**Hand-over note: metering contractor, low-voltage switchboards**

The customer adds energy metering to switchboards already in service. They need a split-core current transformer that goes round an isolated busbar without undoing it, fitted with ordinary hand tools. Expect 20,000 a year. It is a middle-priced product: price counts, but a wrong reading costs them more.

- **Measuring:** 1000/5 A, 50 Hz, class 0.5 at 5 VA. The existing meter sits up to 0.8 m away and its screw terminals take 1.5 to 4 mm².
- **Bars:** 100 x 10 mm copper, sometimes stacked to 30 mm thick.
- **Room:** 170 mm across the bar's width, 135 mm across its thickness and 50 mm along it. That includes anything that sticks out, except the lead.
- **Mass:** 1.25 kg at most. It hangs on the bar in any attitude and must hold five times its own weight without slipping.
- **Some panels also want it tied down,** with ties up to 9 x 2 mm.
- **Electrical:** 660 V between phases, earthed system; 2.5 kV test for one minute. Faults reach 60 kA for one second and must not harm the meter.
- **Surroundings:** indoor switchrooms, -12 to +45 °C, dusty, some vibration. The enclosure must be flame-retardant to V-0.

Sister sizes for bars about 50 and 150 mm wide will follow at a few thousand a year each, and probably a version with terminals instead of a lead. The customer won't pay for a full set of new housing tools each time.

Our works is a normal instrument-transformer shop: winding, core work, casting, grinding, assembly and electrical test. Regular suppliers cover turned and milled parts, stampings, sheet metal, plastic and rubber mouldings, die castings, plating, labels, cable and standard fasteners.

# The design

### What the reading demands

The bar is a one-turn primary, so 5 A from 1000 A asks for 200 turns. The meter needs 5 VA / 5 A = 1 V. With coil and lead losses the winding must make about 2.3 V.

The hard part is the cut in the iron. With 0.75 T at the joints (an estimate, stray flux included), two gaps of 0.01 mm take 0.75 / (4π x 10⁻⁷) x 0.00002 = 12 ampere-turns peak, or 8.4 rms. That is 0.8% of 1000, already more than the class allows, and the iron adds a little. I wind 198 turns to win back 1%. The gap must then stay near 0.01 mm, and this rules the closing, the clamping and the grinding.

### A core that opens

A flexible air-cored coil would be lighter, but it gives millivolts and the meter wants 5 A. So it is two U-shaped halves of iron.

A hinge and latch would be quicker to fit, but 0.05 mm of hinge play is five times the gap I can allow. Two screws draw the halves together instead, one outboard of each core leg.

The window is 102 x 50 mm, 1 mm clear at each end of a 100 mm bar. With limbs 25 mm wide the closed body is 152 x 100 x 32 mm.

### Iron and copper

The core is wound from grain-oriented steel strip, so flux follows the grain round the bends. Its section is 9 x 18 mm, about 154 mm² of steel. Flux under the coil is 2.3 / (4.44 x 50 x 198 x 0.000154) = 0.34 T.

All turns sit on the upper yoke. Splitting them would need an electrical connection between the halves. The price is stray flux, which loads the joints and the lower yoke more than the coil's own iron.

Two 0.9 mm wires are wound in hand: 396 wires in four layers make 99 a layer, in 99 mm. Current density is 5 / 1.27 = 3.9 A/mm². A two-part PBT-GF30 former with 1.5 mm corners carries the wire round the core's sharp edges.

### A housing that grows by 50 mm

One moulded tray per half would be simplest for this size alone. But every sister size would need another pair of large tools. I use a kit of small open-backed trays: corners, 20 mm and 30 mm spans, and leg collars. Corners and long spans carry lips, short spans and collars carry rebates, so spans alternate. One short span gives a 52 mm window, short-long-short gives 102, and two more spans give 152.

The cost is labour: 14 trays, 12 cemented seams and 24 keys a unit. Each seam is a half lap 1.4 mm long, which locates the trays and keeps resin in. Two small keys staple the open rim.

The trays are injection-moulded PC-ABS V0, with 2.2 mm side walls, 2.1 mm fronts and 0.5° of draft. Each upper corner has a pocket with a cap, whose four spare holes serve the version with terminals. Each lower corner has a through slot for a tie, 13.7 x 2.3 mm at its narrowest.

### Shutting the joint

V-0 epoxy is poured from the back and bonds trays, cores and screw fittings into one block. The leg ends are ground only then, so each joint is one 25 x 32 mm plane with the steel in it.

Each M4 x 65 screw drops through a plain-bored steel sleeve in the upper half into a blind brass insert in the lower. The insert's first 14 mm is a 4.2 mm pilot bore that lines the halves up. The next 8 mm of screw engages thread, with 3 mm of tapped hole to spare.

At 1.5 Nm a screw pulls 1.5 / (0.2 x 0.004) = 1900 N. Over 30 mm of knurl 5.5 mm across, the resin sees 3.7 MPa. The sleeve stops 8 mm short of the joint, so it cannot butt on the insert and hold the cores apart. The heads are sunk in 8.1 mm holes, on the axis about 7 mm below the rounded corner, to keep fingers off; this is to be tried with a test finger.

### Holding the bar without opening the core

A fixed saddle would suit one bar thickness only. Six M5 screws with insulating pads, in three opposed pairs 25 mm apart, open to 37 mm and close fully.

They cannot run through the limbs' middle, where the core lies, so their nuts sit in brackets on the front. That puts their push 21.5 mm off the closing screws' plane, and clamping tries to open the joint.

So the pads are set last, to 0.3 Nm. Thread and pad-rim friction together act at about 2.1 mm, which gives 140 N a pad. About the joint's rear edge the three pads on a half make 3 x 140 x 37.5 = 15.8 Nm against the closers' 2 x 1900 x 16 = 60.8 Nm. Six pads at a friction of 0.25 hold 210 N.

The pads are PA6-GF30 V0, 3 mm thick between screw tip and bar.

### Made and bought

Mouldings suit 20,000 a year and ask for even walls, draft, and slides for lips and pockets. Inserts and sleeves are turned. Label film is die-cut, with both tightening torques printed on it. Screws, nuts and the 2 x 1.5 mm² screened lead are bought.

The lead must be on the meter or shorted before the core closes, because an open coil gives dangerous peaks. So each unit comes with a bought, insulated shorting terminal in its lead, link closed, and a warning tag that the link is opened only while the meter is wired to it. The terminal sits 0.15 m from the meter end of the lead's 1 m and is tied down beside the meter. That is beyond the short piece of lead that the model shows.

### Order of building

1. Cement the trays at their laps, then the keys.
2. Close the former round the upper core, wind the coil and solder the lead.
3. Lay in cores and inserts and cement the sleeves, all held by a jig that shuts the leg ends.
4. Pour and cure the resin, then grind, lap and oil the leg ends.
5. Fit nuts, clamp screws and pads, then caps and label.
6. Fit the shorting terminal, link closed, and its tag. Join the halves, fit the closing screws and test, then close the link again.

### Check against the brief

- **Ratio, class 0.5 at 5 VA:** to be tested. I estimate a mean gap of 0.007 mm as fitted.
- **-12 to +45 °C:** to be tested at both ends. In the cold the resin shrinks back from the joint and the gap becomes a slight wedge, and I have no sum to show that it stays in class. The gap and its error have to be worked out for both ends of the range before the design is released.
- **Bars to 100 x 30 mm:** met; the pads open to 37 mm.
- **Room:** met. 152 mm across the width; 121 mm across the thickness with all clamp screws run right out; 45 mm along the bar, pads included.
- **Mass 1.25 kg:** not shown yet. I estimate 1.06 kg on the bar. The full 1 m of lead, at about 0.1 kg, and the shorting terminal, at about 0.05 kg, bring it to 1.21 kg, only 3% under the limit and without the slipping drives described below. Their mass must be added and a complete unit weighed before release.
- **Grip, five times the weight:** by calculation about 20 times along the bar and about 10 across it, as the weight hangs some 20 mm behind the pads; friction to be tested.
- **Ties 9 x 2 mm:** met.
- **660 V, 2.5 kV test:** creepage from window to core is 6.8 mm at the tightest, against 6.3 needed. The coil has 2.05 mm of cover under a front groove and 1.55 mm of resin at the back, so 1.6 kV/mm at most. To be tested. On an unearthed system a bar close to the window's ends needs a sleeve.
- **60 kA for 1 s:** to be tested. At 60 times rated current the iron under the coil would need 20 T, so it saturates long before that and shields the meter.
- **V-0:** to be tested. The mouldings are V-0 grades, but the rating must hold at their thin places, such as about 1.2 mm under the label. The resin is bare at the back, so it is a V-0 grade too. The mass above allows 1.8 g/cm³ for it; a grade of 2.0 would add 135 x 0.2 = 27 g, against 40 g to spare with lead and terminal counted, but not the slipping drives.
- **Dust and vibration:** to be tested. Only friction locks the closing and clamp screws, and the joint has no gasket.
- **Meter at 0.8 m:** met with a 1 m lead of 1.5 mm².
- **Fitting with hand tools, bar in place:** not met, as the low pad torque asks for a torque driver. A cross-head driver fits every screw, but it must reach them from both sides, which is to be tested in the customer's panels.
- **Sister sizes:** met for the housing trays. Cores, formers and coils change; the terminals are still to be designed.
- **Price:** not costed.

One weak spot of the model that follows must go before its release. At 1 Nm on the pads the joint opens by an estimated 0.09 mm and the unit is out of class until they are slackened. A plain driver soon gives 1 Nm, so the clamp screws need a drive that slips at 0.3 Nm; its size and price have to be worked out, and the class checked after fitting with a plain driver. The model still lacks this slipping drive. I accept that potted parts cannot be repaired. The halves stay a matched pair, and swapping them between units can spoil the joint and the reading. Both must carry the same number; the model has a label on the upper half only.

design.py (build123d, millimetres) builds the pieces and their assembly, and ends with product, the parts list, where each made piece names the folder of its shop programs. Its other words: bodies: what moves as one, the first standing still; joins: how the copies of a body hold; joints: a tree, each at 0 in the pose drawn; after: joints that move first; holds_by: the pair that keeps a setting, or hand, or load; stops: copies that meet at the end of a range; cables: drawn only; order: each copy with the way it comes from, and how far; show: about six seconds of the product at work; stands: false if it is held, hung or bolted down; comes_out: pulls right out; along: threaded on before the wire is fixed; yearly: how many are made in a year; spec: the ratings, loads, sizes and flows of such a product; tools: tool points with their payload; harnesses: wires and cables with their ends, holds and runs, cut to length.

FILE: design.py
import math
from functools import cache

from build123d import *


# Housing kit: trays that are open at the back. In a half, z runs from the outer face toward the joint.
# Closed, the window is 102 x 50, for a busbar up to 100 x 10. Each leg ends in one plane, ground after potting, so the
# joints shut with no slit. 660 V between phases is 380 V to earth and asks 6.3 of creepage: the core lies 7 from the window.
LIMB, DEPTH = 25, 32
WALL, FLOOR, DRAFT = 2.2, 2.1, 0.5
CORNER, OUTER_R, WINDOW_R, EDGE_R = 41, 12, 10, 1
SHORT_SPAN, LONG_SPAN, UPPER_COLLAR, LOWER_COLLAR = 20, 30, 11, 7
GROOVE_PITCH, GROOVE_W, GROOVE_DEEP = 10, 1.2, 0.5
PANEL_INSET, PANEL_END, PANEL_DEEP = 5.1, 4, 0.5
PANEL_OUTER_R, PANEL_INNER_R, PANEL_END_R = 8, 11.5, 4
SLOT_X, SLOT_Z, SLOT_W, SLOT_H, SLOT_R, SLOT_WALL = 22, 2.9, 14, 2.6, 0.5, 1.5
RECESS_X, RECESS_W, RECESS_L, RECESS_DEEP = 28, 15, 24, 1
LABEL_W, LABEL_L, LABEL_T, LABEL_R = 14, 22, 0.1, 1.5
KEY_L, KEY_H, PLAY = 10, 3, 0.1
PRONG_X, PRONG_W, PRONG_T, PRONG_L = 4.1, 1.6, 1, 7
LIP_L, BOND = 1.4, 0.05  # each seam is a cemented half lap, which locates the trays and holds the resin
BUTT = GROOVE_W / 2  # trays meet at the edge of a groove
STUD_D, STUDS = 2.4, [(20, 13), (13.5, 36)]  # the core rests on these
SPAN = LONG_SPAN + 2 * SHORT_SPAN
HALF_L = SPAN / 2 + CORNER
LOWER_H, UPPER_H = CORNER + LOWER_COLLAR, CORNER + UPPER_COLLAR
MID = DEPTH / 2
LEAN = math.tan(math.radians(DRAFT))

# Corner cap and its pocket
POCKET_X, POCKET_Z, POCKET_W = 14.5, 12, 27
POCKET_BEVEL, CAP_BEVEL = 5.2, 5.8  # they clear the core's bend
CAP_HOLE, CAP_HOLE_AT, CAP_HOLE_PITCH, CAP_SCREW_HOLE = 5, 8, 17, 8.1
CAP_WALL, POCKET_WALL = 1.3, 2

# Nut bracket, from the outer face
BRACKET_W, BRACKET_OUT, BRACKET_DRAFT, BRACKET_R, BLOCK_FROM, BLOCK_TO = 13.6, 9.5, 6, 1.5, 12.7, 22
GUSSET_FROM, GUSSET_FOOT, GUSSET_GAP = 1.8, 1.5, 9.2
NUT_AT, NUT_AF, NUT_H = 16.2, 8, 4  # DIN 934 M5
KEYHOLE_MOUTH = 4.5
KEYHOLE = 5.4

# Clamp screws and pads. They push the halves apart, so they are set last and lightly, to 0.3 Nm (140 N a pad):
# the core's joints then stay within 0.01, and the pads hold 20 times the unit's weight.
CLAMP_D, CLAMP_PITCH, CLAMP_L, CLAMP_HEAD, CLAMP_HEAD_H = 5, 0.8, 35, 8, 2.8
CLAMP_Y, CLAMP_AT, CLAMP_SPACING = -5.5, 5.5, (LONG_SPAN + SHORT_SPAN) / 2
PAD_D, PAD_T, PAD_RIM, PAD_DISH, HUB_D, HUB_H = 14.5, 4, 1.2, 1, 7.6, 5.5
EJECTOR_D, EJECTOR_AT, EJECTOR_DEEP = 2.2, 5.5, 0.2
PAD_THREAD = 5.5  # only keeps the pad on, with adhesive; the tip presses on the hole's floor
HEAD_RIM, TIP_CHAMFER = 0.4, 0.4
CROSS = {4: (4.4, 2.3), 5: (4.9, 2.5)}  # ISO 4757 recess H2 by thread: across, deep
CROSS_WING, CROSS_CORE, CROSS_ANGLE = 0.9, 3.2, 26.5

# Closing screws, DIN 965 M4, tightened to 1.5 Nm (1900 N). Each drops through a plain sleeve into the pilot bore of its
# insert, which lines the halves up; the last 8 mm are screwed. The heads end up below a finger's reach.
CLOSE_D, CLOSE_PITCH, CLOSE_L, CLOSE_HEAD, CLOSE_INSET = 4, 0.7, 65, 7.5, 5.5
INSERT_D, PILOT_D, LEAD_IN = 5.5, 4.2, 0.2
INSERT_L, PILOT_L, TAP_DEPTH, DRILL_DEPTH = 30, 14, 25, 27.5  # blind, so that no resin gets in
SLEEVE_D, SLEEVE_BORE, SLEEVE_L = 5.5, 4.3, 32  # it ends short of the joint, so that its force goes through the cores
FLANGE_D, FLANGE_H, SEAT_D = 7, 2, 6.3
SLEEVE_HOLE = 6  # in the pocket's floor; it passes the raised crests of the sleeve's knurl
CLOSE_X = HALF_L - CLOSE_INSET
CLOSE_SUNK = POCKET_Z - FLANGE_H - HEAD_RIM - (CLOSE_HEAD - SEAT_D) / 2
TAP_DRILL = CLOSE_D - CLOSE_PITCH
DRILL_POINT = math.tan(math.radians(31)) / 2  # of the diameter, at 118 degrees

# Core, coil and lead. 1000/5 A asks for 200 turns; two are left off, for the 1% that the iron and
# the joints (0.01 at most) take. At 5 VA there are 0.35 T under the coil and 0.75 T in the joints.
CORE_BUILD, CORE_INSET = 9, 9
CORE_W, CORE_Y = 18, 16.5
CORE_R = 5
FORMER_SIDE, FORMER_TOP, FORMER_R, FORMER_PLAY, CHEEK_T, CHEEK_W = 1.05, 1.1, 1.5, 0.3, 1, 16
# Two wires in hand lie in four layers, so both ends come out at the lead. They build 3.5 where they nest and 3.9
# where they cross, and the trays leave 4.3 or more all round the former.
TURNS, STRANDS, WIRE, COIL_L, COIL_BUILD = 198, 2, 0.9, 99, 3.9
PRIMARY_AMPS, SECONDARY_AMPS, LEAD_D = 1000, 5, 8
LEAD_X, LEAD_Z, LEAD_FROM, LEAD_PITCH, TAIL_D, TAIL_RISES = 52.7, 21.5, 7.5, 3, 1.3, (1.5, 3.2)
CORE_X = HALF_L - CORE_INSET
FORMER_L = COIL_L + 2 * (CHEEK_T + 2 * PLAY)
FORMER_W, FORMER_H = CORE_W + 2 * FORMER_SIDE, CORE_BUILD + 2 * FORMER_TOP
COIL_X = FORMER_L / 2 - (CORE_X - CORE_BUILD - CORE_R)  # from one bend of the core, which leaves room for the lead at the other

OPENING, RAISED = 22, (9.5, 6.5)
TOP = LOWER_H + UPPER_H + OPENING
REAR = Plane.XZ.offset(-DEPTH)
FROM_START = (Align.CENTER, Align.MIN)
UPWARD = (Align.CENTER, Align.CENTER, Align.MIN)


def limb_section(inset, front):
    """Across a limb, with its draft: inset from both walls, from y = front to the rim."""
    half = LIMB / 2 - inset
    narrow = half - LEAN * (DEPTH - front)
    with BuildSketch() as section:
        Polygon((front, -narrow), (DEPTH, -half), (DEPTH, half), (front, narrow), align=None)
        fillet(section.vertices().group_by(Axis.X)[0], EDGE_R)
    return section.sketch


def half_outline(inset):
    """The U of a half at the rim, with its legs left long."""
    with BuildSketch() as outline:
        with Locations((0, inset)):
            RectangleRounded(2 * (HALF_L - inset), 4 * CORNER, OUTER_R - inset, align=FROM_START)
        with Locations((0, LIMB - inset)):
            RectangleRounded(2 * (HALF_L - LIMB + inset), 4 * CORNER, WINDOW_R + inset, align=FROM_START, mode=Mode.SUBTRACT)
        Rectangle(4 * HALF_L, UPPER_H + LIMB / 2, align=FROM_START, mode=Mode.INTERSECT)
    return outline.sketch


def pocket_outline(grow=0, bevel=POCKET_BEVEL):
    """The cap's pocket from the front, measured from the housing's outer corner."""
    x, z = POCKET_X + grow, POCKET_Z + grow
    with BuildSketch() as outline:
        Polygon((-WALL, -WALL), (x, -WALL), (x, z - bevel), (x - bevel, z), (-WALL, z), align=None)
    return outline.sketch


@cache
def groove():
    """Cutter for the groove that runs round a limb at each seam and every 10 mm."""
    with BuildPart() as cutter:
        with BuildSketch(Plane.YZ):
            add(limb_section(-GROOVE_DEEP, -GROOVE_DEEP))
            add(limb_section(GROOVE_DEEP, GROOVE_DEEP), mode=Mode.SUBTRACT)
        extrude(amount=GROOVE_W, both=True)
        with BuildSketch(Plane.XZ.offset(GROOVE_DEEP)):
            Rectangle(GROOVE_W, 2 * LIMB)
        extrude(amount=-DEPTH - 2 * GROOVE_DEEP, taper=DRAFT, mode=Mode.INTERSECT)
    return cutter.part


@cache
def lip_end():
    """Cutter for a tray's end, with +x outward: it leaves the seam's groove, and past that a lip round the inside."""
    with BuildPart() as cutter:
        Box(2 * (BUTT + LIP_L), 3 * DEPTH, LIMB + WALL, align=(Align.MIN, Align.CENTER, Align.CENTER))
        for wall, floor, length in (GROOVE_DEEP, GROOVE_DEEP, BUTT), (WALL / 2, FLOOR / 2, BUTT + LIP_L):
            with BuildSketch(Plane.YZ):
                add(limb_section(wall, floor))
            extrude(amount=length, mode=Mode.SUBTRACT)
        add(groove())
    return cutter.part


@cache
def rebate_end():
    """Cutter for the end that takes a lip, with +x outward."""
    with BuildPart() as cutter:
        with BuildSketch(Plane.YZ.offset(-BUTT)):
            Rectangle(3 * DEPTH, LIMB + WALL)
        extrude(amount=2 * (BUTT + LIP_L))
        with BuildSketch(Plane.YZ.offset(-BUTT)):
            add(limb_section(WALL / 2 - BOND, FLOOR / 2 - BOND))
        extrude(amount=-LIP_L - PLAY)
    return cutter.part


KEY_PLACES = [Pos(0, DEPTH, -LIMB / 2), Pos(0, DEPTH, LIMB / 2) * Rot(0, 180, 0)]


@cache
def key_seats():
    """Cutter for the two keys of a seam: a notch in each rim, and grooves for the prongs."""
    with BuildPart() as seat:
        with BuildSketch(Plane.XZ):
            with Locations((0, WALL / 2)):
                Rectangle(KEY_L + 2 * PLAY, 2 * WALL)
        extrude(amount=KEY_H)
        with BuildSketch(Plane.XZ.offset(KEY_H)):
            with Locations((-PRONG_X, WALL), (PRONG_X, WALL)):
                Rectangle(PRONG_W + 3 * PLAY, 2 * (PRONG_T + PLAY))
        extrude(amount=PRONG_L + PLAY, taper=DRAFT)
    return [place * seat.part for place in KEY_PLACES]


@cache
def resin_room(upper):
    """The inside of a half's tray, less the walls round the cap pockets or foot slots, and the core's studs."""
    with BuildPart() as room:
        with BuildSketch(REAR):
            add(half_outline(WALL))
            with BuildSketch(mode=Mode.PRIVATE) as lump:
                with Locations((-HALF_L, 0)):
                    if upper:
                        add(pocket_outline(POCKET_WALL, POCKET_BEVEL + POCKET_WALL / 2))
                    else:
                        with Locations((SLOT_X, 0)):
                            RectangleRounded(SLOT_W + 2 * SLOT_WALL, 2 * (SLOT_Z + SLOT_WALL) + SLOT_H, SLOT_WALL)
                mirror(about=Plane.YZ)
            add(lump.sketch, mode=Mode.SUBTRACT)
        extrude(amount=DEPTH - FLOOR)
        draft([f for f in room.faces() if abs(f.normal_at().Y) < 0.5], REAR, DRAFT)
        fillet(room.faces().sort_by(Axis.Y)[0].edges(), EDGE_R)
        with BuildSketch(Plane.XZ.offset(CORE_W / 2 - CORE_Y)):
            with Locations([(side * (HALF_L - x), z) for x, z in STUDS for side in (-1, 1)]):
                Circle(STUD_D / 2)
        extrude(amount=CORE_Y - CORE_W / 2, taper=-2, mode=Mode.SUBTRACT)
    return room.part


def panel_outline():
    """The outer edge of the L-shaped groove on a corner's front."""
    near, far, end = PANEL_INSET, LIMB - PANEL_INSET, CORNER - PANEL_END
    corners = [(near, near), (end, near), (end, far), (far, far), (far, end), (near, end)]
    with BuildSketch() as panel:
        Polygon(*corners, align=None)
        for spot, radius in zip(corners, [PANEL_OUTER_R, PANEL_END_R, PANEL_END_R, PANEL_INNER_R, PANEL_END_R, PANEL_END_R]):
            fillet(panel.vertices().sort_by_distance(spot)[0], radius)
    return panel.sketch


CORNER_SEAMS = [Pos(CORNER, 0, LIMB / 2), Pos(LIMB / 2, 0, CORNER) * Rot(0, -90, 0)]


def corner_tray(upper):
    """A corner about its outer edge: the yoke runs along x, the leg along z."""
    with BuildPart() as tray:
        with BuildSketch(REAR):
            with Locations((HALF_L, 0)):
                add(half_outline(0))
        extrude(amount=DEPTH)
        draft([f for f in tray.faces() if abs(f.normal_at().Y) < 0.5], REAR, DRAFT)
        fillet(tray.faces().sort_by(Axis.Y)[0].edges(), EDGE_R)
        add(Pos(HALF_L, 0, 0) * resin_room(upper), mode=Mode.SUBTRACT)
        Box(2 * (CORNER + BUTT + LIP_L), 4 * DEPTH, 2 * (CORNER + BUTT + LIP_L), mode=Mode.INTERSECT)
        with Locations(CORNER_SEAMS):
            add([lip_end(), *key_seats()], mode=Mode.SUBTRACT)
        with BuildSketch(Plane.XZ):
            add(panel_outline())
            add(offset(panel_outline(), -GROOVE_W, mode=Mode.PRIVATE), mode=Mode.SUBTRACT)
        extrude(amount=-PANEL_DEEP, mode=Mode.SUBTRACT)
    return tray.part


@cache
def cap_pocket():
    """Cutter for the cap's pocket, the sleeve's hole and the label's recess."""
    with BuildPart() as cutter:
        with BuildSketch(Plane.XY.offset(POCKET_Z)):
            with Locations((0, MID)):
                Rectangle(2 * (POCKET_X - LEAN * POCKET_Z), POCKET_W)
        extrude(amount=-POCKET_Z - WALL, taper=-DRAFT)
        with BuildSketch(REAR):
            add(pocket_outline())
        extrude(amount=DEPTH, mode=Mode.INTERSECT)
        with Locations((CLOSE_INSET, MID)):
            Cylinder(SLEEVE_HOLE / 2, POCKET_Z + POCKET_WALL + 1, align=UPWARD)
        with Locations((RECESS_X, MID)):
            Box(RECESS_W, RECESS_L, 2 * RECESS_DEEP)
    return cutter.part


@cache
def foot_slot():
    """Cutter for the slot of a mounting foot or tie, drafted from both faces."""
    with BuildPart() as cutter:
        with BuildSketch(REAR):
            with Locations((SLOT_X, SLOT_Z)):
                RectangleRounded(SLOT_W, SLOT_H, SLOT_R)
        extrude(amount=MID, taper=DRAFT)
        mirror(about=Plane.XZ.offset(-MID))
    return cutter.part


@cache
def make_upper_corner_right():
    with BuildPart() as corner:
        add(corner_tray(True))
        add(cap_pocket(), mode=Mode.SUBTRACT)
    return corner.part


def make_upper_corner_left():
    return mirror(make_upper_corner_right(), Plane.YZ)


@cache
def make_lower_corner_left():
    with BuildPart() as corner:
        add(corner_tray(False))
        add(foot_slot(), mode=Mode.SUBTRACT)
    return corner.part


def make_lower_corner_right():
    return mirror(make_lower_corner_left(), Plane.YZ)


def tray_seams(length, count):
    return [Rot(0, 180, 0), Pos(length, 0)][:count]


def straight_tray(length, end, seams):
    """A straight tray from x = 0, with a seam there and, if it has two, at its far end."""
    with BuildPart() as tray:
        with BuildSketch(Plane.YZ.offset(-BUTT - LIP_L)):
            add(limb_section(0, 0))
            add(limb_section(WALL, FLOOR), mode=Mode.SUBTRACT)
        extrude(amount=length + seams * (BUTT + LIP_L))
        for x in range(GROOVE_PITCH, math.ceil(length), GROOVE_PITCH):
            add(Pos(x, 0) * groove(), mode=Mode.SUBTRACT)
        with Locations(tray_seams(length, seams)):
            add([end, *key_seats()], mode=Mode.SUBTRACT)
    return tray.part


@cache
def bracket():
    """Holds a nut; the keyhole round the screw keeps both from coming out to the front."""
    with BuildPart() as block:
        with BuildSketch(Plane.XY):
            with Locations((0, GROOVE_DEEP)):
                Trapezoid(BRACKET_W, BRACKET_OUT + GROOVE_DEEP, 90 - BRACKET_DRAFT, rotation=180, align=FROM_START)
        extrude(amount=LIMB)
        with BuildSketch(Plane.YZ) as side:
            root, foot, toe = (0, BLOCK_TO), (-GUSSET_FOOT, GUSSET_FROM + PLAY), BLOCK_TO + BRACKET_R + PLAY
            Polygon((GROOVE_DEEP, toe), (0, toe), root, (-BRACKET_OUT, BLOCK_TO - 2 * PLAY), (-BRACKET_OUT, BLOCK_FROM),
                    foot, (GROOVE_DEEP, GUSSET_FROM), align=None)
            fillet([side.vertices().sort_by_distance(spot)[0] for spot in (root, foot)], BRACKET_R)
        extrude(amount=BRACKET_W, both=True, mode=Mode.INTERSECT)
        with BuildSketch(Plane.XZ.offset(-GROOVE_DEEP)):
            Rectangle(GUSSET_GAP, BLOCK_FROM, align=FROM_START)
        extrude(amount=2 * BRACKET_OUT, taper=-DRAFT, mode=Mode.SUBTRACT)
        with BuildSketch(Plane.XZ):
            with Locations((0, NUT_AT + NUT_H / 2)):
                Rectangle(NUT_AF + PLAY, NUT_H + PLAY)
        extrude(amount=2 * BRACKET_OUT, taper=-DRAFT, mode=Mode.SUBTRACT)
        with BuildSketch(Plane.XZ.offset(-CLAMP_Y)):
            Rectangle(KEYHOLE_MOUTH, LIMB, align=FROM_START)
        extrude(amount=BRACKET_OUT, taper=-DRAFT, mode=Mode.SUBTRACT)
        with Locations((0, CLAMP_Y)):
            Cylinder(KEYHOLE / 2, LIMB, align=UPWARD, mode=Mode.SUBTRACT)
    return block.part


def span(length, end):
    with BuildPart() as part:
        add(straight_tray(length, end, seams=2))
        with Locations((length / 2, 0, -LIMB / 2)):
            add(bracket())
    return part.part


def make_short_span():
    return span(SHORT_SPAN, rebate_end())


def make_long_span():
    return span(LONG_SPAN, lip_end())


def make_upper_collar():
    return straight_tray(UPPER_COLLAR, rebate_end(), seams=1)


def make_lower_collar():
    return straight_tray(LOWER_COLLAR, rebate_end(), seams=1)


def make_key():
    """A staple across a seam, flush in the rim; the seam's groove runs on over it."""
    with BuildPart() as key:
        with BuildSketch():
            Rectangle(KEY_L, KEY_H, align=(Align.CENTER, Align.MAX))
        extrude(amount=WALL)
        with BuildSketch(Plane.XY.offset(WALL)):
            with Locations((-PRONG_X, -KEY_H), (PRONG_X, -KEY_H)):
                Trapezoid(PRONG_W, PRONG_L, 88, rotation=180, align=FROM_START)
        extrude(amount=-PRONG_T)
        Box(GROOVE_W, 2 * KEY_H, 2 * GROOVE_DEEP, mode=Mode.SUBTRACT)
    return key.part


def cap_body(inset):
    """The cap's outside, or with an inset the hollow under it."""
    skin, back = LEAN * MID + inset, POCKET_X - 2 * PLAY - inset
    with BuildPart() as body:
        with BuildSketch(Plane.XZ):
            with Locations((skin, skin)):
                RectangleRounded(CORNER, CORNER, OUTER_R - skin, align=Align.MIN)
        extrude(amount=POCKET_W, both=True)
        with BuildSketch(Plane.XY.offset(POCKET_Z)):
            Rectangle(2 * back, POCKET_W - 2 * (PLAY + inset))
        extrude(amount=-POCKET_Z, taper=DRAFT, mode=Mode.INTERSECT)
    return body.part


@cache
def cap_holes(way):
    """Cutters along z or x. The four small holes serve the kit's version with terminals, and are empty here."""
    with BuildPart() as pins:
        with BuildSketch(Plane.XY if way == "z" else Plane.YZ):
            with Locations([(CAP_HOLE_AT, y) if way == "z" else (y, CAP_HOLE_AT) for y in (-CAP_HOLE_PITCH / 2, CAP_HOLE_PITCH / 2)]):
                Circle(CAP_HOLE / 2)
            if way == "z":
                with Locations((CLOSE_INSET, 0)):
                    Circle(CAP_SCREW_HOLE / 2)
        extrude(amount=POCKET_Z if way == "z" else CLOSE_INSET)
    return pins.part


def make_cap():
    with BuildPart() as cap:
        add(cap_body(0))
        add(cap_body(CAP_WALL), mode=Mode.SUBTRACT)
        with BuildSketch(Plane.XZ):
            add(pocket_outline(bevel=CAP_BEVEL))
        extrude(amount=POCKET_W, both=True, mode=Mode.INTERSECT)
        add([cap_holes("z"), cap_holes("x")], mode=Mode.SUBTRACT)
    return cap.part


def make_label():
    with BuildPart() as label:
        with BuildSketch():
            RectangleRounded(LABEL_W, LABEL_L, LABEL_R)
        extrude(amount=LABEL_T)
    return label.part


def core_half(height):
    """Half of a wound and cut core, in the frame of its half."""
    with BuildPart() as core:
        with BuildSketch(Plane.XZ.offset(-CORE_Y)):
            with Locations((0, (LIMB - CORE_BUILD) / 2)):
                RectangleRounded(2 * CORE_X, 4 * CORNER, CORE_R + CORE_BUILD, align=FROM_START)
            with Locations((0, (LIMB + CORE_BUILD) / 2)):
                RectangleRounded(2 * (CORE_X - CORE_BUILD), 4 * CORNER, CORE_R, align=FROM_START, mode=Mode.SUBTRACT)
            Rectangle(2 * HALF_L, height, align=FROM_START, mode=Mode.INTERSECT)
        extrude(amount=CORE_W / 2, both=True)
    return core.part


def make_upper_core():
    return core_half(UPPER_H)


def make_lower_core():
    return core_half(LOWER_H)


ON_YOKE = Pos(COIL_X, CORE_Y, LIMB / 2)
FORMER_PLACES = [ON_YOKE, ON_YOKE * Rot(180, 0, 0)]


@cache
def former_body():
    """A former half before it is hollowed, with a cheek at each end."""
    with BuildPart() as body:
        with BuildSketch():
            Rectangle(FORMER_L, FORMER_W)
        extrude(amount=FORMER_H / 2, taper=DRAFT)
        fillet(body.edges().filter_by(Axis.X).group_by(Axis.Z)[-1], FORMER_R)
        with BuildSketch(Plane.XY.offset(FORMER_H / 2 + COIL_BUILD)):
            with GridLocations(COIL_L + CHEEK_T, 0, 2, 1):
                Rectangle(CHEEK_T, CHEEK_W)
        extrude(amount=-COIL_BUILD, taper=-DRAFT)
    return body.part


def make_former_half():
    """Two of these close round the yoke, and carry the wire round its sharp edges."""
    with BuildPart() as former:
        add(former_body())
        with BuildSketch(Plane.XY.offset(CORE_BUILD / 2)):
            Rectangle(2 * FORMER_L, CORE_W + FORMER_PLAY)
        extrude(amount=-CORE_BUILD, taper=-DRAFT, mode=Mode.SUBTRACT)
    return former.part


@cache
def coil_body():
    """The coil with its eye filled."""
    with BuildPart() as coil:
        with BuildSketch(Plane.YZ):
            RectangleRounded(FORMER_W + 2 * COIL_BUILD, FORMER_H + 2 * COIL_BUILD, FORMER_R + COIL_BUILD)
        extrude(amount=COIL_L / 2, both=True)
        # Both ends turn toward the back, where the lead is soldered on. Each twisted pair is one round tail
        for side, rise in zip((-1, 1), TAIL_RISES):
            x, y, z = LEAD_X + side * LEAD_PITCH / 2 - COIL_X, LEAD_FROM - CORE_Y, LEAD_Z - LIMB / 2
            with BuildLine() as tail:
                FilletPolyline((COIL_L / 2 - TAIL_D, y - rise, z - 2 * TAIL_D), (x, y - rise, z), (x, y, z), radius=TAIL_D)
            with BuildSketch(Plane(tail.line @ 0, z_dir=tail.line % 0)):
                Circle(TAIL_D / 2)
            sweep()
    return coil.part


def make_coil():
    with BuildPart() as coil:
        add(coil_body())
        with BuildSketch(Plane.YZ):
            RectangleRounded(FORMER_W, FORMER_H, FORMER_R)
        extrude(amount=COIL_L / 2, both=True, mode=Mode.SUBTRACT)
    return coil.part


def make_sleeve():
    """Knurled; it seats the closing screw's head. The flange, at z = 0, is cemented over the hole in the pocket's floor."""
    with BuildPart() as sleeve:
        Cylinder(SLEEVE_D / 2, SLEEVE_L, align=UPWARD)
        with Locations(Pos(0, 0, -FLANGE_H) * Rot(180, 0, 0)):
            Cylinder(FLANGE_D / 2, FLANGE_H, align=(Align.CENTER, Align.CENTER, Align.MAX))
            CounterSinkHole(SLEEVE_BORE / 2, SEAT_D / 2, counter_sink_angle=90)
    return sleeve.part


def make_insert():
    """Knurled, with a pilot bore over a blind thread; z = 0 is the joint face."""
    with BuildPart() as insert:
        with BuildSketch(Plane.XZ):
            Polygon((0, -INSERT_L), (INSERT_D / 2, -INSERT_L), (INSERT_D / 2, 0), (PILOT_D / 2 + LEAD_IN, 0), (PILOT_D / 2, -LEAD_IN),
                    (PILOT_D / 2, -PILOT_L), (CLOSE_D / 2, -PILOT_L), (CLOSE_D / 2, -TAP_DEPTH), (TAP_DRILL / 2, -TAP_DEPTH),
                    (TAP_DRILL / 2, DRILL_POINT * TAP_DRILL - DRILL_DEPTH), (0, -DRILL_DEPTH), align=None)
        revolve(axis=Axis.Z)
    return insert.part


def potting(upper, height):
    with BuildPart() as resin:
        add(resin_room(upper))
        split(bisect_by=Plane.XY.offset(height), keep=Keep.BOTTOM)
        add(core_half(height), mode=Mode.SUBTRACT)
        with Locations((-CLOSE_X, MID), (CLOSE_X, MID)):
            if upper:
                Cylinder(SLEEVE_D / 2, POCKET_Z + SLEEVE_L, align=UPWARD, mode=Mode.SUBTRACT)
                Cylinder(SLEEVE_BORE / 2, height, align=UPWARD, mode=Mode.SUBTRACT)
            else:
                with Locations((0, 0, LOWER_H - INSERT_L)):
                    Cylinder(INSERT_D / 2, height, align=UPWARD, mode=Mode.SUBTRACT)
        if upper:
            for room in ON_YOKE * coil_body(), *(place * former_body() for place in FORMER_PLACES):
                add(room, mode=Mode.SUBTRACT)
            with BuildSketch(REAR):
                with Locations((LEAD_X, LEAD_Z)):
                    Circle(LEAD_D / 2)
            extrude(amount=DEPTH - LEAD_FROM, mode=Mode.SUBTRACT)
    return resin.part


def make_upper_potting():
    return potting(True, UPPER_H)


def make_lower_potting():
    return potting(False, LOWER_H)


def make_pad():
    """Screwed onto the clamp screw's tip, which lies at z = 0."""
    face = HUB_H + PAD_T - PAD_THREAD
    with BuildPart() as pad:
        with BuildSketch(Plane.XZ) as profile:
            with BuildLine():
                Polyline((0, face - PAD_DISH), (0, 0), (CLAMP_D / 2, 0), (CLAMP_D / 2, -PAD_THREAD), (HUB_D / 2, -PAD_THREAD),
                         (HUB_D / 2 + PLAY, face - PAD_T), (PAD_D / 2, face - PAD_T), (PAD_D / 2 - PLAY, face), (PAD_D / 2 - PAD_RIM, face))
                TangentArc((0, face - PAD_DISH), (PAD_D / 2 - PAD_RIM, face), tangent=(1, 0))
            make_face()
            fillet(profile.vertices().sort_by_distance((PAD_D / 2, face))[0], PAD_RIM / 2)
        revolve(axis=Axis.Z)
        with Locations([(0, side * EJECTOR_AT, face - PAD_T) for side in (-1, 1)]):
            Cylinder(EJECTOR_D / 2, 2 * EJECTOR_DEEP, mode=Mode.SUBTRACT)
    return pad.part


def cross_recess(d):
    """Cutter for the recess of a screw of this size, from z = 0 down."""
    across, deep = CROSS[d]
    with BuildPart() as cutter:
        with BuildSketch():
            Rectangle(across, CROSS_WING)
            Rectangle(CROSS_WING, across)
            RegularPolygon(CROSS_CORE / 2, 4)
        extrude(amount=-deep)
        Cone(across / 2 - deep * math.tan(math.radians(CROSS_ANGLE)), across / 2, deep, align=(Align.CENTER, Align.CENTER, Align.MAX), mode=Mode.INTERSECT)
    return cutter.part


def make_clamp_screw():
    """Its small round head fits between the bracket's gussets."""
    with BuildPart() as screw:
        with BuildSketch(Plane.XZ):
            with BuildLine():
                Polyline((0, CLAMP_HEAD_H), (0, -CLAMP_L), (CLAMP_D / 2 - TIP_CHAMFER, -CLAMP_L), (CLAMP_D / 2, TIP_CHAMFER - CLAMP_L),
                         (CLAMP_D / 2, 0), (CLAMP_HEAD / 2, 0), (CLAMP_HEAD / 2, HEAD_RIM))
                TangentArc((0, CLAMP_HEAD_H), (CLAMP_HEAD / 2, HEAD_RIM), tangent=(1, 0))
            make_face()
        revolve(axis=Axis.Z)
        add(Pos(0, 0, CLAMP_HEAD_H) * cross_recess(CLAMP_D), mode=Mode.SUBTRACT)
    return screw.part


def make_closing_screw():
    with BuildPart() as screw:
        with BuildSketch(Plane.XZ):
            Polygon((0, 0), (0, -CLOSE_L), (CLOSE_D / 2 - TIP_CHAMFER, -CLOSE_L), (CLOSE_D / 2, TIP_CHAMFER - CLOSE_L),
                    (CLOSE_D / 2, (CLOSE_D - CLOSE_HEAD) / 2 - HEAD_RIM), (CLOSE_HEAD / 2, -HEAD_RIM), (CLOSE_HEAD / 2, 0), align=None)
        revolve(axis=Axis.Z)
        add(cross_recess(CLOSE_D), mode=Mode.SUBTRACT)
    return screw.part


def make_nut():
    with BuildPart() as nut:
        with BuildSketch():
            RegularPolygon(NUT_AF / 2, 6, major_radius=False, rotation=30)
            Circle(CLAMP_D / 2, mode=Mode.SUBTRACT)
        extrude(amount=NUT_H)
        with BuildSketch(Plane.XZ):
            Polygon((0, 0), (NUT_AF / 2, 0), (NUT_AF / 2 + NUT_H / 2 / math.tan(math.radians(30)), NUT_H / 2), (NUT_AF / 2, NUT_H), (0, NUT_H), align=None)
        revolve(axis=Axis.Z, mode=Mode.INTERSECT)
    return nut.part


LOWER, UPPER = Location(), Pos(0, 0, TOP) * Rot(0, 180, 0)
HALVES = (LOWER, UPPER)
LEGS = [Pos(side * (HALF_L - LIMB / 2), 0, CORNER) * Rot(0, -90, 0) for side in (-1, 1)]
SEAMS = [LEGS[0], *(Pos(x / 2, 0, LIMB / 2) for x in (-SPAN, -LONG_SPAN, LONG_SPAN, SPAN)), LEGS[1]]
CLAMPS = [half * Pos(k * CLAMP_SPACING, CLAMP_Y) for half in HALVES for k in (-1, 0, 1)]
CLOSERS = [Pos(side * CLOSE_X, MID) for side in (-1, 1)]

if __name__ == "__main__":
    short_span, long_span, upper_collar, lower_collar = make_short_span(), make_long_span(), make_upper_collar(), make_lower_collar()
    key, cap, former_half, sleeve, insert, pad = make_key(), make_cap(), make_former_half(), make_sleeve(), make_insert(), make_pad()
    nut, clamp_screw, closing_screw = make_nut(), make_clamp_screw(), make_closing_screw()
    assembly = Compound(children=[
        Pos(-HALF_L, 0) * make_lower_corner_left(),  # Lower corner left-1
        Pos(HALF_L, 0) * make_lower_corner_right(),  # Lower corner right-1
        UPPER * Pos(-HALF_L, 0) * make_upper_corner_right(),  # Upper corner right-1
        UPPER * Pos(HALF_L, 0) * make_upper_corner_left(),  # Upper corner left-1
        *[half * Pos(side * CLAMP_SPACING - SHORT_SPAN / 2, 0, LIMB / 2) * short_span for half in HALVES for side in (-1, 1)],  # Short span
        *[half * Pos(-LONG_SPAN / 2, 0, LIMB / 2) * long_span for half in HALVES],  # Long span
        *[leg * lower_collar for leg in LEGS],  # Lower collar
        *[UPPER * leg * upper_collar for leg in LEGS],  # Upper collar
        *[half * seam * place * key for half in HALVES for seam in SEAMS for place in KEY_PLACES],  # Key
        LOWER * make_lower_core(),  # Lower core-1
        UPPER * make_upper_core(),  # Upper core-1
        *[UPPER * place * former_half for place in FORMER_PLACES],  # Former half
        UPPER * ON_YOKE * make_coil(),  # Coil-1
        *[at * Pos(0, 0, LOWER_H) * insert for at in CLOSERS],  # Insert
        *[UPPER * at * Pos(0, 0, POCKET_Z) * sleeve for at in CLOSERS],  # Sleeve
        LOWER * make_lower_potting(),  # Lower potting-1
        UPPER * make_upper_potting(),  # Upper potting-1
        *[UPPER * Pos(0, MID) * Rot(0, 0, turn) * Pos(-HALF_L, 0) * cap for turn in (0, 180)],  # Cap
        UPPER * Pos(HALF_L - RECESS_X, MID, RECESS_DEEP - LABEL_T) * make_label(),  # Label-1
        *[at * Pos(0, 0, NUT_AT) * nut for at in CLAMPS],  # Nut
        *[at * Pos(0, 0, CLAMP_AT) * Rot(180, 0, 0) * clamp_screw for at in CLAMPS],  # Clamp screw
        *[at * Pos(0, 0, CLAMP_AT + CLAMP_L) * pad for at in CLAMPS],  # Pad
        *[UPPER * at * Pos(0, 0, CLOSE_SUNK - raised) * Rot(180, 0, 0) * closing_screw for at, raised in zip(CLOSERS, RAISED)],  # Closing screw
    ])


def thread(male, d, pitch, z0, z1):
    return [{"male": male, "d": d, "pitch": pitch, "from": [0, 0, z0], "to": [0, 0, z1]}]


PLASTIC, PAD_PLASTIC, FORMER_PLASTIC, STRIP = "PC-ABS V0", "PA6-GF30 V0", "PBT-GF30 V0", "grain-oriented electrical steel"
BLACK = "#2e3033 plastic"
MOULDINGS = ["Lower corner left", "Lower corner right", "Upper corner left", "Upper corner right", "Short span", "Long span", "Lower collar", "Upper collar", "Key", "Cap"]
pieces = {name: {"folder": name.lower().replace(" ", "_"), "material": material, "finish": finish} for name, material, finish in [
    *((name, PLASTIC, BLACK) for name in MOULDINGS),
    ("Lower core", STRIP, "steel"), ("Upper core", STRIP, "steel"),
    ("Former half", FORMER_PLASTIC, "white plastic"), ("Coil", "copper winding", "copper"),
    ("Lower potting", "cast epoxy V0", BLACK), ("Upper potting", "cast epoxy V0", BLACK),
    ("Insert", "brass C360", "brass"), ("Sleeve", "free-cutting steel 11SMnPb30", "zinc steel"),
    ("Pad", PAD_PLASTIC, "black plastic"), ("Label", "polyester film", "#d0d0cc plastic")]}
pieces["Insert"]["threads"] = thread(False, CLOSE_D, CLOSE_PITCH, -PILOT_L, -TAP_DEPTH)
pieces["Pad"]["threads"] = thread(False, CLAMP_D, CLAMP_PITCH, -PAD_THREAD, 0)
pieces |= {name: {"bought": bought, "material": "steel", "finish": "nickel", "threads": threads} for name, bought, threads in [
    ("Clamp screw", "round head screw M5x35, small head, cross recess H2", thread(True, CLAMP_D, CLAMP_PITCH, -1.5 * CLAMP_PITCH, -CLAMP_L)),
    ("Closing screw", "countersunk screw DIN 965 M4x65, class 8.8, cross recess H2", thread(True, CLOSE_D, CLOSE_PITCH, -CLOSE_D, -CLOSE_L)),
    ("Nut", "hexagon nut DIN 934 M5", thread(False, CLAMP_D, CLAMP_PITCH, 0, NUT_H))]}


def copies(name, *numbers):
    return [f"{name}-{n}" for n in numbers]


def put(names, way, travel):
    return {"put": names, "from": way, "travel": travel}


BACK, FRONT, UP, DOWN, RIGHT, LEFT = [0, 1, 0], [0, -1, 0], [0, 0, 1], [0, 0, -1], [1, 0, 0], [-1, 0, 0]
TRAYS = {"lower": ["Lower collar-1", "Lower corner left-1", "Short span-1", "Long span-1", "Short span-2", "Lower corner right-1", "Lower collar-2"],
         "upper": ["Upper collar-1", "Upper corner right-1", "Short span-3", "Long span-2", "Short span-4", "Upper corner left-1", "Upper collar-2"]}
KEYS = {"lower": copies("Key", *range(1, 13)), "upper": copies("Key", *range(13, 25))}
CAST_IN = {"lower": ["Lower core-1", *copies("Insert", 1, 2)], "upper": ["Upper core-1", "Coil-1", *copies("Former half", 1, 2), *copies("Sleeve", 1, 2)]}
BRACKETS = TRAYS["lower"][2:5] + TRAYS["upper"][2:5]
CLAMP_IN, CLAMP_OUT = BLOCK_FROM - CLAMP_AT, CLAMP_AT + CLAMP_L - PAD_THREAD - BLOCK_TO
TURN = 360 / CLAMP_PITCH
ENGAGED = CLOSE_SUNK + CLOSE_L - UPPER_H - PILOT_L  # of a seated closing screw in its insert's thread
SEATED = {f"closer {n}.slide": -raised for n, raised in enumerate(RAISED, 1)}
STARTED = {name: seat + ENGAGED for name, seat in SEATED.items()}


def half_steps(half, clamps, outward, inward, along):
    """Trays and keys, then what is cast in, the resin, and the clamps."""
    first, *rest = TRAYS[half]
    if half == "lower":
        inside = [put(["Lower core-1"], BACK, DEPTH), put(copies("Insert", 1, 2), inward, INSERT_L)]
    else:
        inside = [{"group": "wound core", "steps": [{"put": ["Upper core-1"]}, put(["Former half-1"], inward, CORNER), put(["Former half-2"], outward, FORMER_H),
                                                    {"put": ["Coil-1"], "in_place": "wound"}]},
                  put(["@wound core"], BACK, DEPTH), put(copies("Sleeve", 1, 2), outward, POCKET_Z + SLEEVE_L)]
    return [{"put": [first]}, *(put([tray], way, KEY_L) for tray, way in zip(rest, [outward, *4 * [along], inward])), put(KEYS[half], BACK, KEY_H + PRONG_L), *inside,
            {"put": [f"{half.title()} potting-1"], "in_place": "poured"},
            put(copies("Nut", *clamps), FRONT, BRACKET_OUT), put(copies("Clamp screw", *clamps), outward, CLAMP_L), put(copies("Pad", *clamps), inward, PAD_THREAD)]


def on_upper(x, y, z):
    """A point of the upper half, in the product's frame."""
    return [-x, y, TOP - z]


def on_lead(y, aside=0):
    return on_upper(LEAD_X + aside, y, LEAD_Z)


product = {
    "name": "Split-core busbar current transformer 1000/5 A",
    "yearly": 20000,
    "pieces": pieces,
    "bodies": {"lower": TRAYS["lower"],
               "upper": [*TRAYS["upper"], *KEYS["upper"], *CAST_IN["upper"], "Upper potting-1", "Label-1", *copies("Cap", 1, 2), *copies("Nut", 4, 5, 6)],
               **{f"clamp {n}": [f"Clamp screw-{n}", f"Pad-{n}"] for n in range(1, 7)},
               **{f"closer {n}": [f"Closing screw-{n}"] for n in (1, 2)}},
    # Glue is the resin's own bond, cement on seams, keys, sleeves, former and caps, the label's adhesive, and the pads' thread lock.
    # The coil isn't glued to its former: winding tension and then the resin hold it
    "joins": [*([copy, f"{half.title()} potting-1", "glue"] for half in TRAYS for copy in TRAYS[half] + CAST_IN[half]),
              *([key, TRAYS[half][k // 2 + side], "glue"] for half in TRAYS for k, key in enumerate(KEYS[half]) for side in (0, 1)),
              *([tray, after, "glue"] for trays in TRAYS.values() for tray, after in zip(trays, trays[1:])),
              *([former, other, "glue"] for former in copies("Former half", 1, 2) for other in ("Upper core-1", "Coil-1")),
              *([f"{name}-{n}", f"Upper corner {side}-1", "glue"] for name in ("Sleeve", "Cap") for n, side in ((1, "right"), (2, "left"))),
              ["Label-1", "Upper corner left-1", "glue"],
              *([f"Pad-{n}", f"Clamp screw-{n}", "glue"] for n in range(1, 7))],
    # With its screws undone the upper half is free in the hand
    # The closers are free in their sleeves, and drop back when let go; only with the halves together do they reach the inserts' threads.
    "joints": [{"name": "part", "type": "slide", "on": "lower", "moves": "upper", "at": [0, MID, LOWER_H], "axis": UP, "range": [-OPENING, 0], "comes_out": True, "holds_by": "hand",
                "after": STARTED},
               *({"name": f"closer {n}", "type": "turn-slide", "on": "upper", "moves": f"closer {n}", "at": on_upper(*at.position), "axis": UP,
                  "range": [-raised, CLOSE_L - raised], "comes_out": True, "holds_by": "hand"} for n, (at, raised) in enumerate(zip(CLOSERS, RAISED), 1)),
               *({"name": f"clamp {n}", "type": "screw", "on": "lower" if n < 4 else "upper", "moves": f"clamp {n}", "at": list(at.position), "axis": UP if n < 4 else DOWN,
                  "pitch": CLAMP_PITCH, "range": [-CLAMP_OUT * TURN, CLAMP_IN * TURN]} for n, at in enumerate(CLAMPS, 1))],
    "stops": [{"joint": "part", "at": -OPENING, "between": ["Upper core-1", "Lower core-1"]},
              *({"joint": name, "at": seat, "between": [f"Closing screw-{n}", f"Sleeve-{n}"]} for n, (name, seat) in enumerate(SEATED.items(), 1)),
              *({"joint": f"clamp {n}", "at": -CLAMP_OUT * TURN, "between": [f"Pad-{n}", tray]} for n, tray in enumerate(BRACKETS, 1)),
              *({"joint": f"clamp {n}", "at": CLAMP_IN * TURN, "between": [f"Clamp screw-{n}", tray]} for n, tray in enumerate(BRACKETS, 1))],
    # The lead is soldered to the coil's tails and cast in; it goes on outside, through a shorting terminal, to the meter, which closes the circuit.
    "harnesses": [{"name": "Lead", "after": "Coil-1",
                   "ends": {"coil": {"on": "Coil-1", "by": "solder", "at": on_lead(LEAD_FROM), "out": BACK,
                                     "pins": {"1": on_lead(LEAD_FROM, -LEAD_PITCH / 2), "2": on_lead(LEAD_FROM, LEAD_PITCH / 2)}},
                            "meter": {"by": "open", "at": [-165, 78, LEAD_D / 2], "out": [1, -0.2, 0]}},
                   "holds": {"resin": {"by": "Upper potting-1", "at": on_lead(DEPTH - LEAD_D / 2), "along": BACK, "after": "Upper potting-1"}},
                   "runs": [["coil", 19.5, "resin", 222, [-49, 60, 92], [-46, 72, 77], [-44, 75, 57], [-54, 73, 37], [-69, 71, 20], [-100, 71, 6], "meter"]],
                   "cables": [{"kind": "2x1.5 screened cable", "d": LEAD_D, "from": "coil", "to": "meter",
                               "cores": [["S1", "1", "1", "blue", SECONDARY_AMPS], ["S2", "2", "2", "black", SECONDARY_AMPS]]}]}],
    "stands": False,  # it hangs on the busbar by its pads, or on feet or ties in its slots
    # Until the resin has set, a jig holds the cores, sleeves and inserts. The leg ends are ground before the clamps go in.
    "order": [*half_steps("lower", (1, 2, 3), DOWN, UP, RIGHT),
              {"group": "upper half", "steps": [*half_steps("upper", (4, 5, 6), UP, DOWN, LEFT), put([*copies("Cap", 1, 2), "Label-1"], UP, POCKET_Z)]},
              put(["@upper half"], UP, OPENING), put(copies("Closing screw", 1, 2), UP, CLOSE_L + CLOSE_SUNK)],
    "show": [{"move": STARTED | {f"clamp {n}": -CLAMP_OUT * TURN for n in range(1, 7)}, "seconds": 1.5},
             {"move": {"part": -OPENING}, "seconds": 1.5},
             {"move": SEATED | {f"closer {n}.turn": -360 * ENGAGED / CLOSE_PITCH for n in (1, 2)}, "seconds": 1.5},
             {"move": {f"clamp {n}": 0 for n in range(1, 7)}, "seconds": 1.5}],
    "spec": {"volts": 660, "amps": PRIMARY_AMPS, "hz": 50, "ka": 60, "watts_lost": 6.5, "cooling": "AN", "grams": 1060, "celsius": [-12, 45],
             "mates": [["Long span-1", "CT window 100", [0, MID, (LOWER_H + UPPER_H) / 2], BACK]],
             "swap": {"pull": UP, "grip": "Long span-2", "release": "closer 1", "live": False, "tools": True},
             # Brackets and closers must also bear a heavy hand: 1 Nm on a clamp screw gives 460 N, as most of it goes into the pad's rim.
             "loads": [{"on": "Pad-2", "newtons": 460, "way": DOWN}, {"joint": "clamp 1", "newton_metres": 1}, {"joint": "closer 1", "newton_metres": 1.5}]},
}
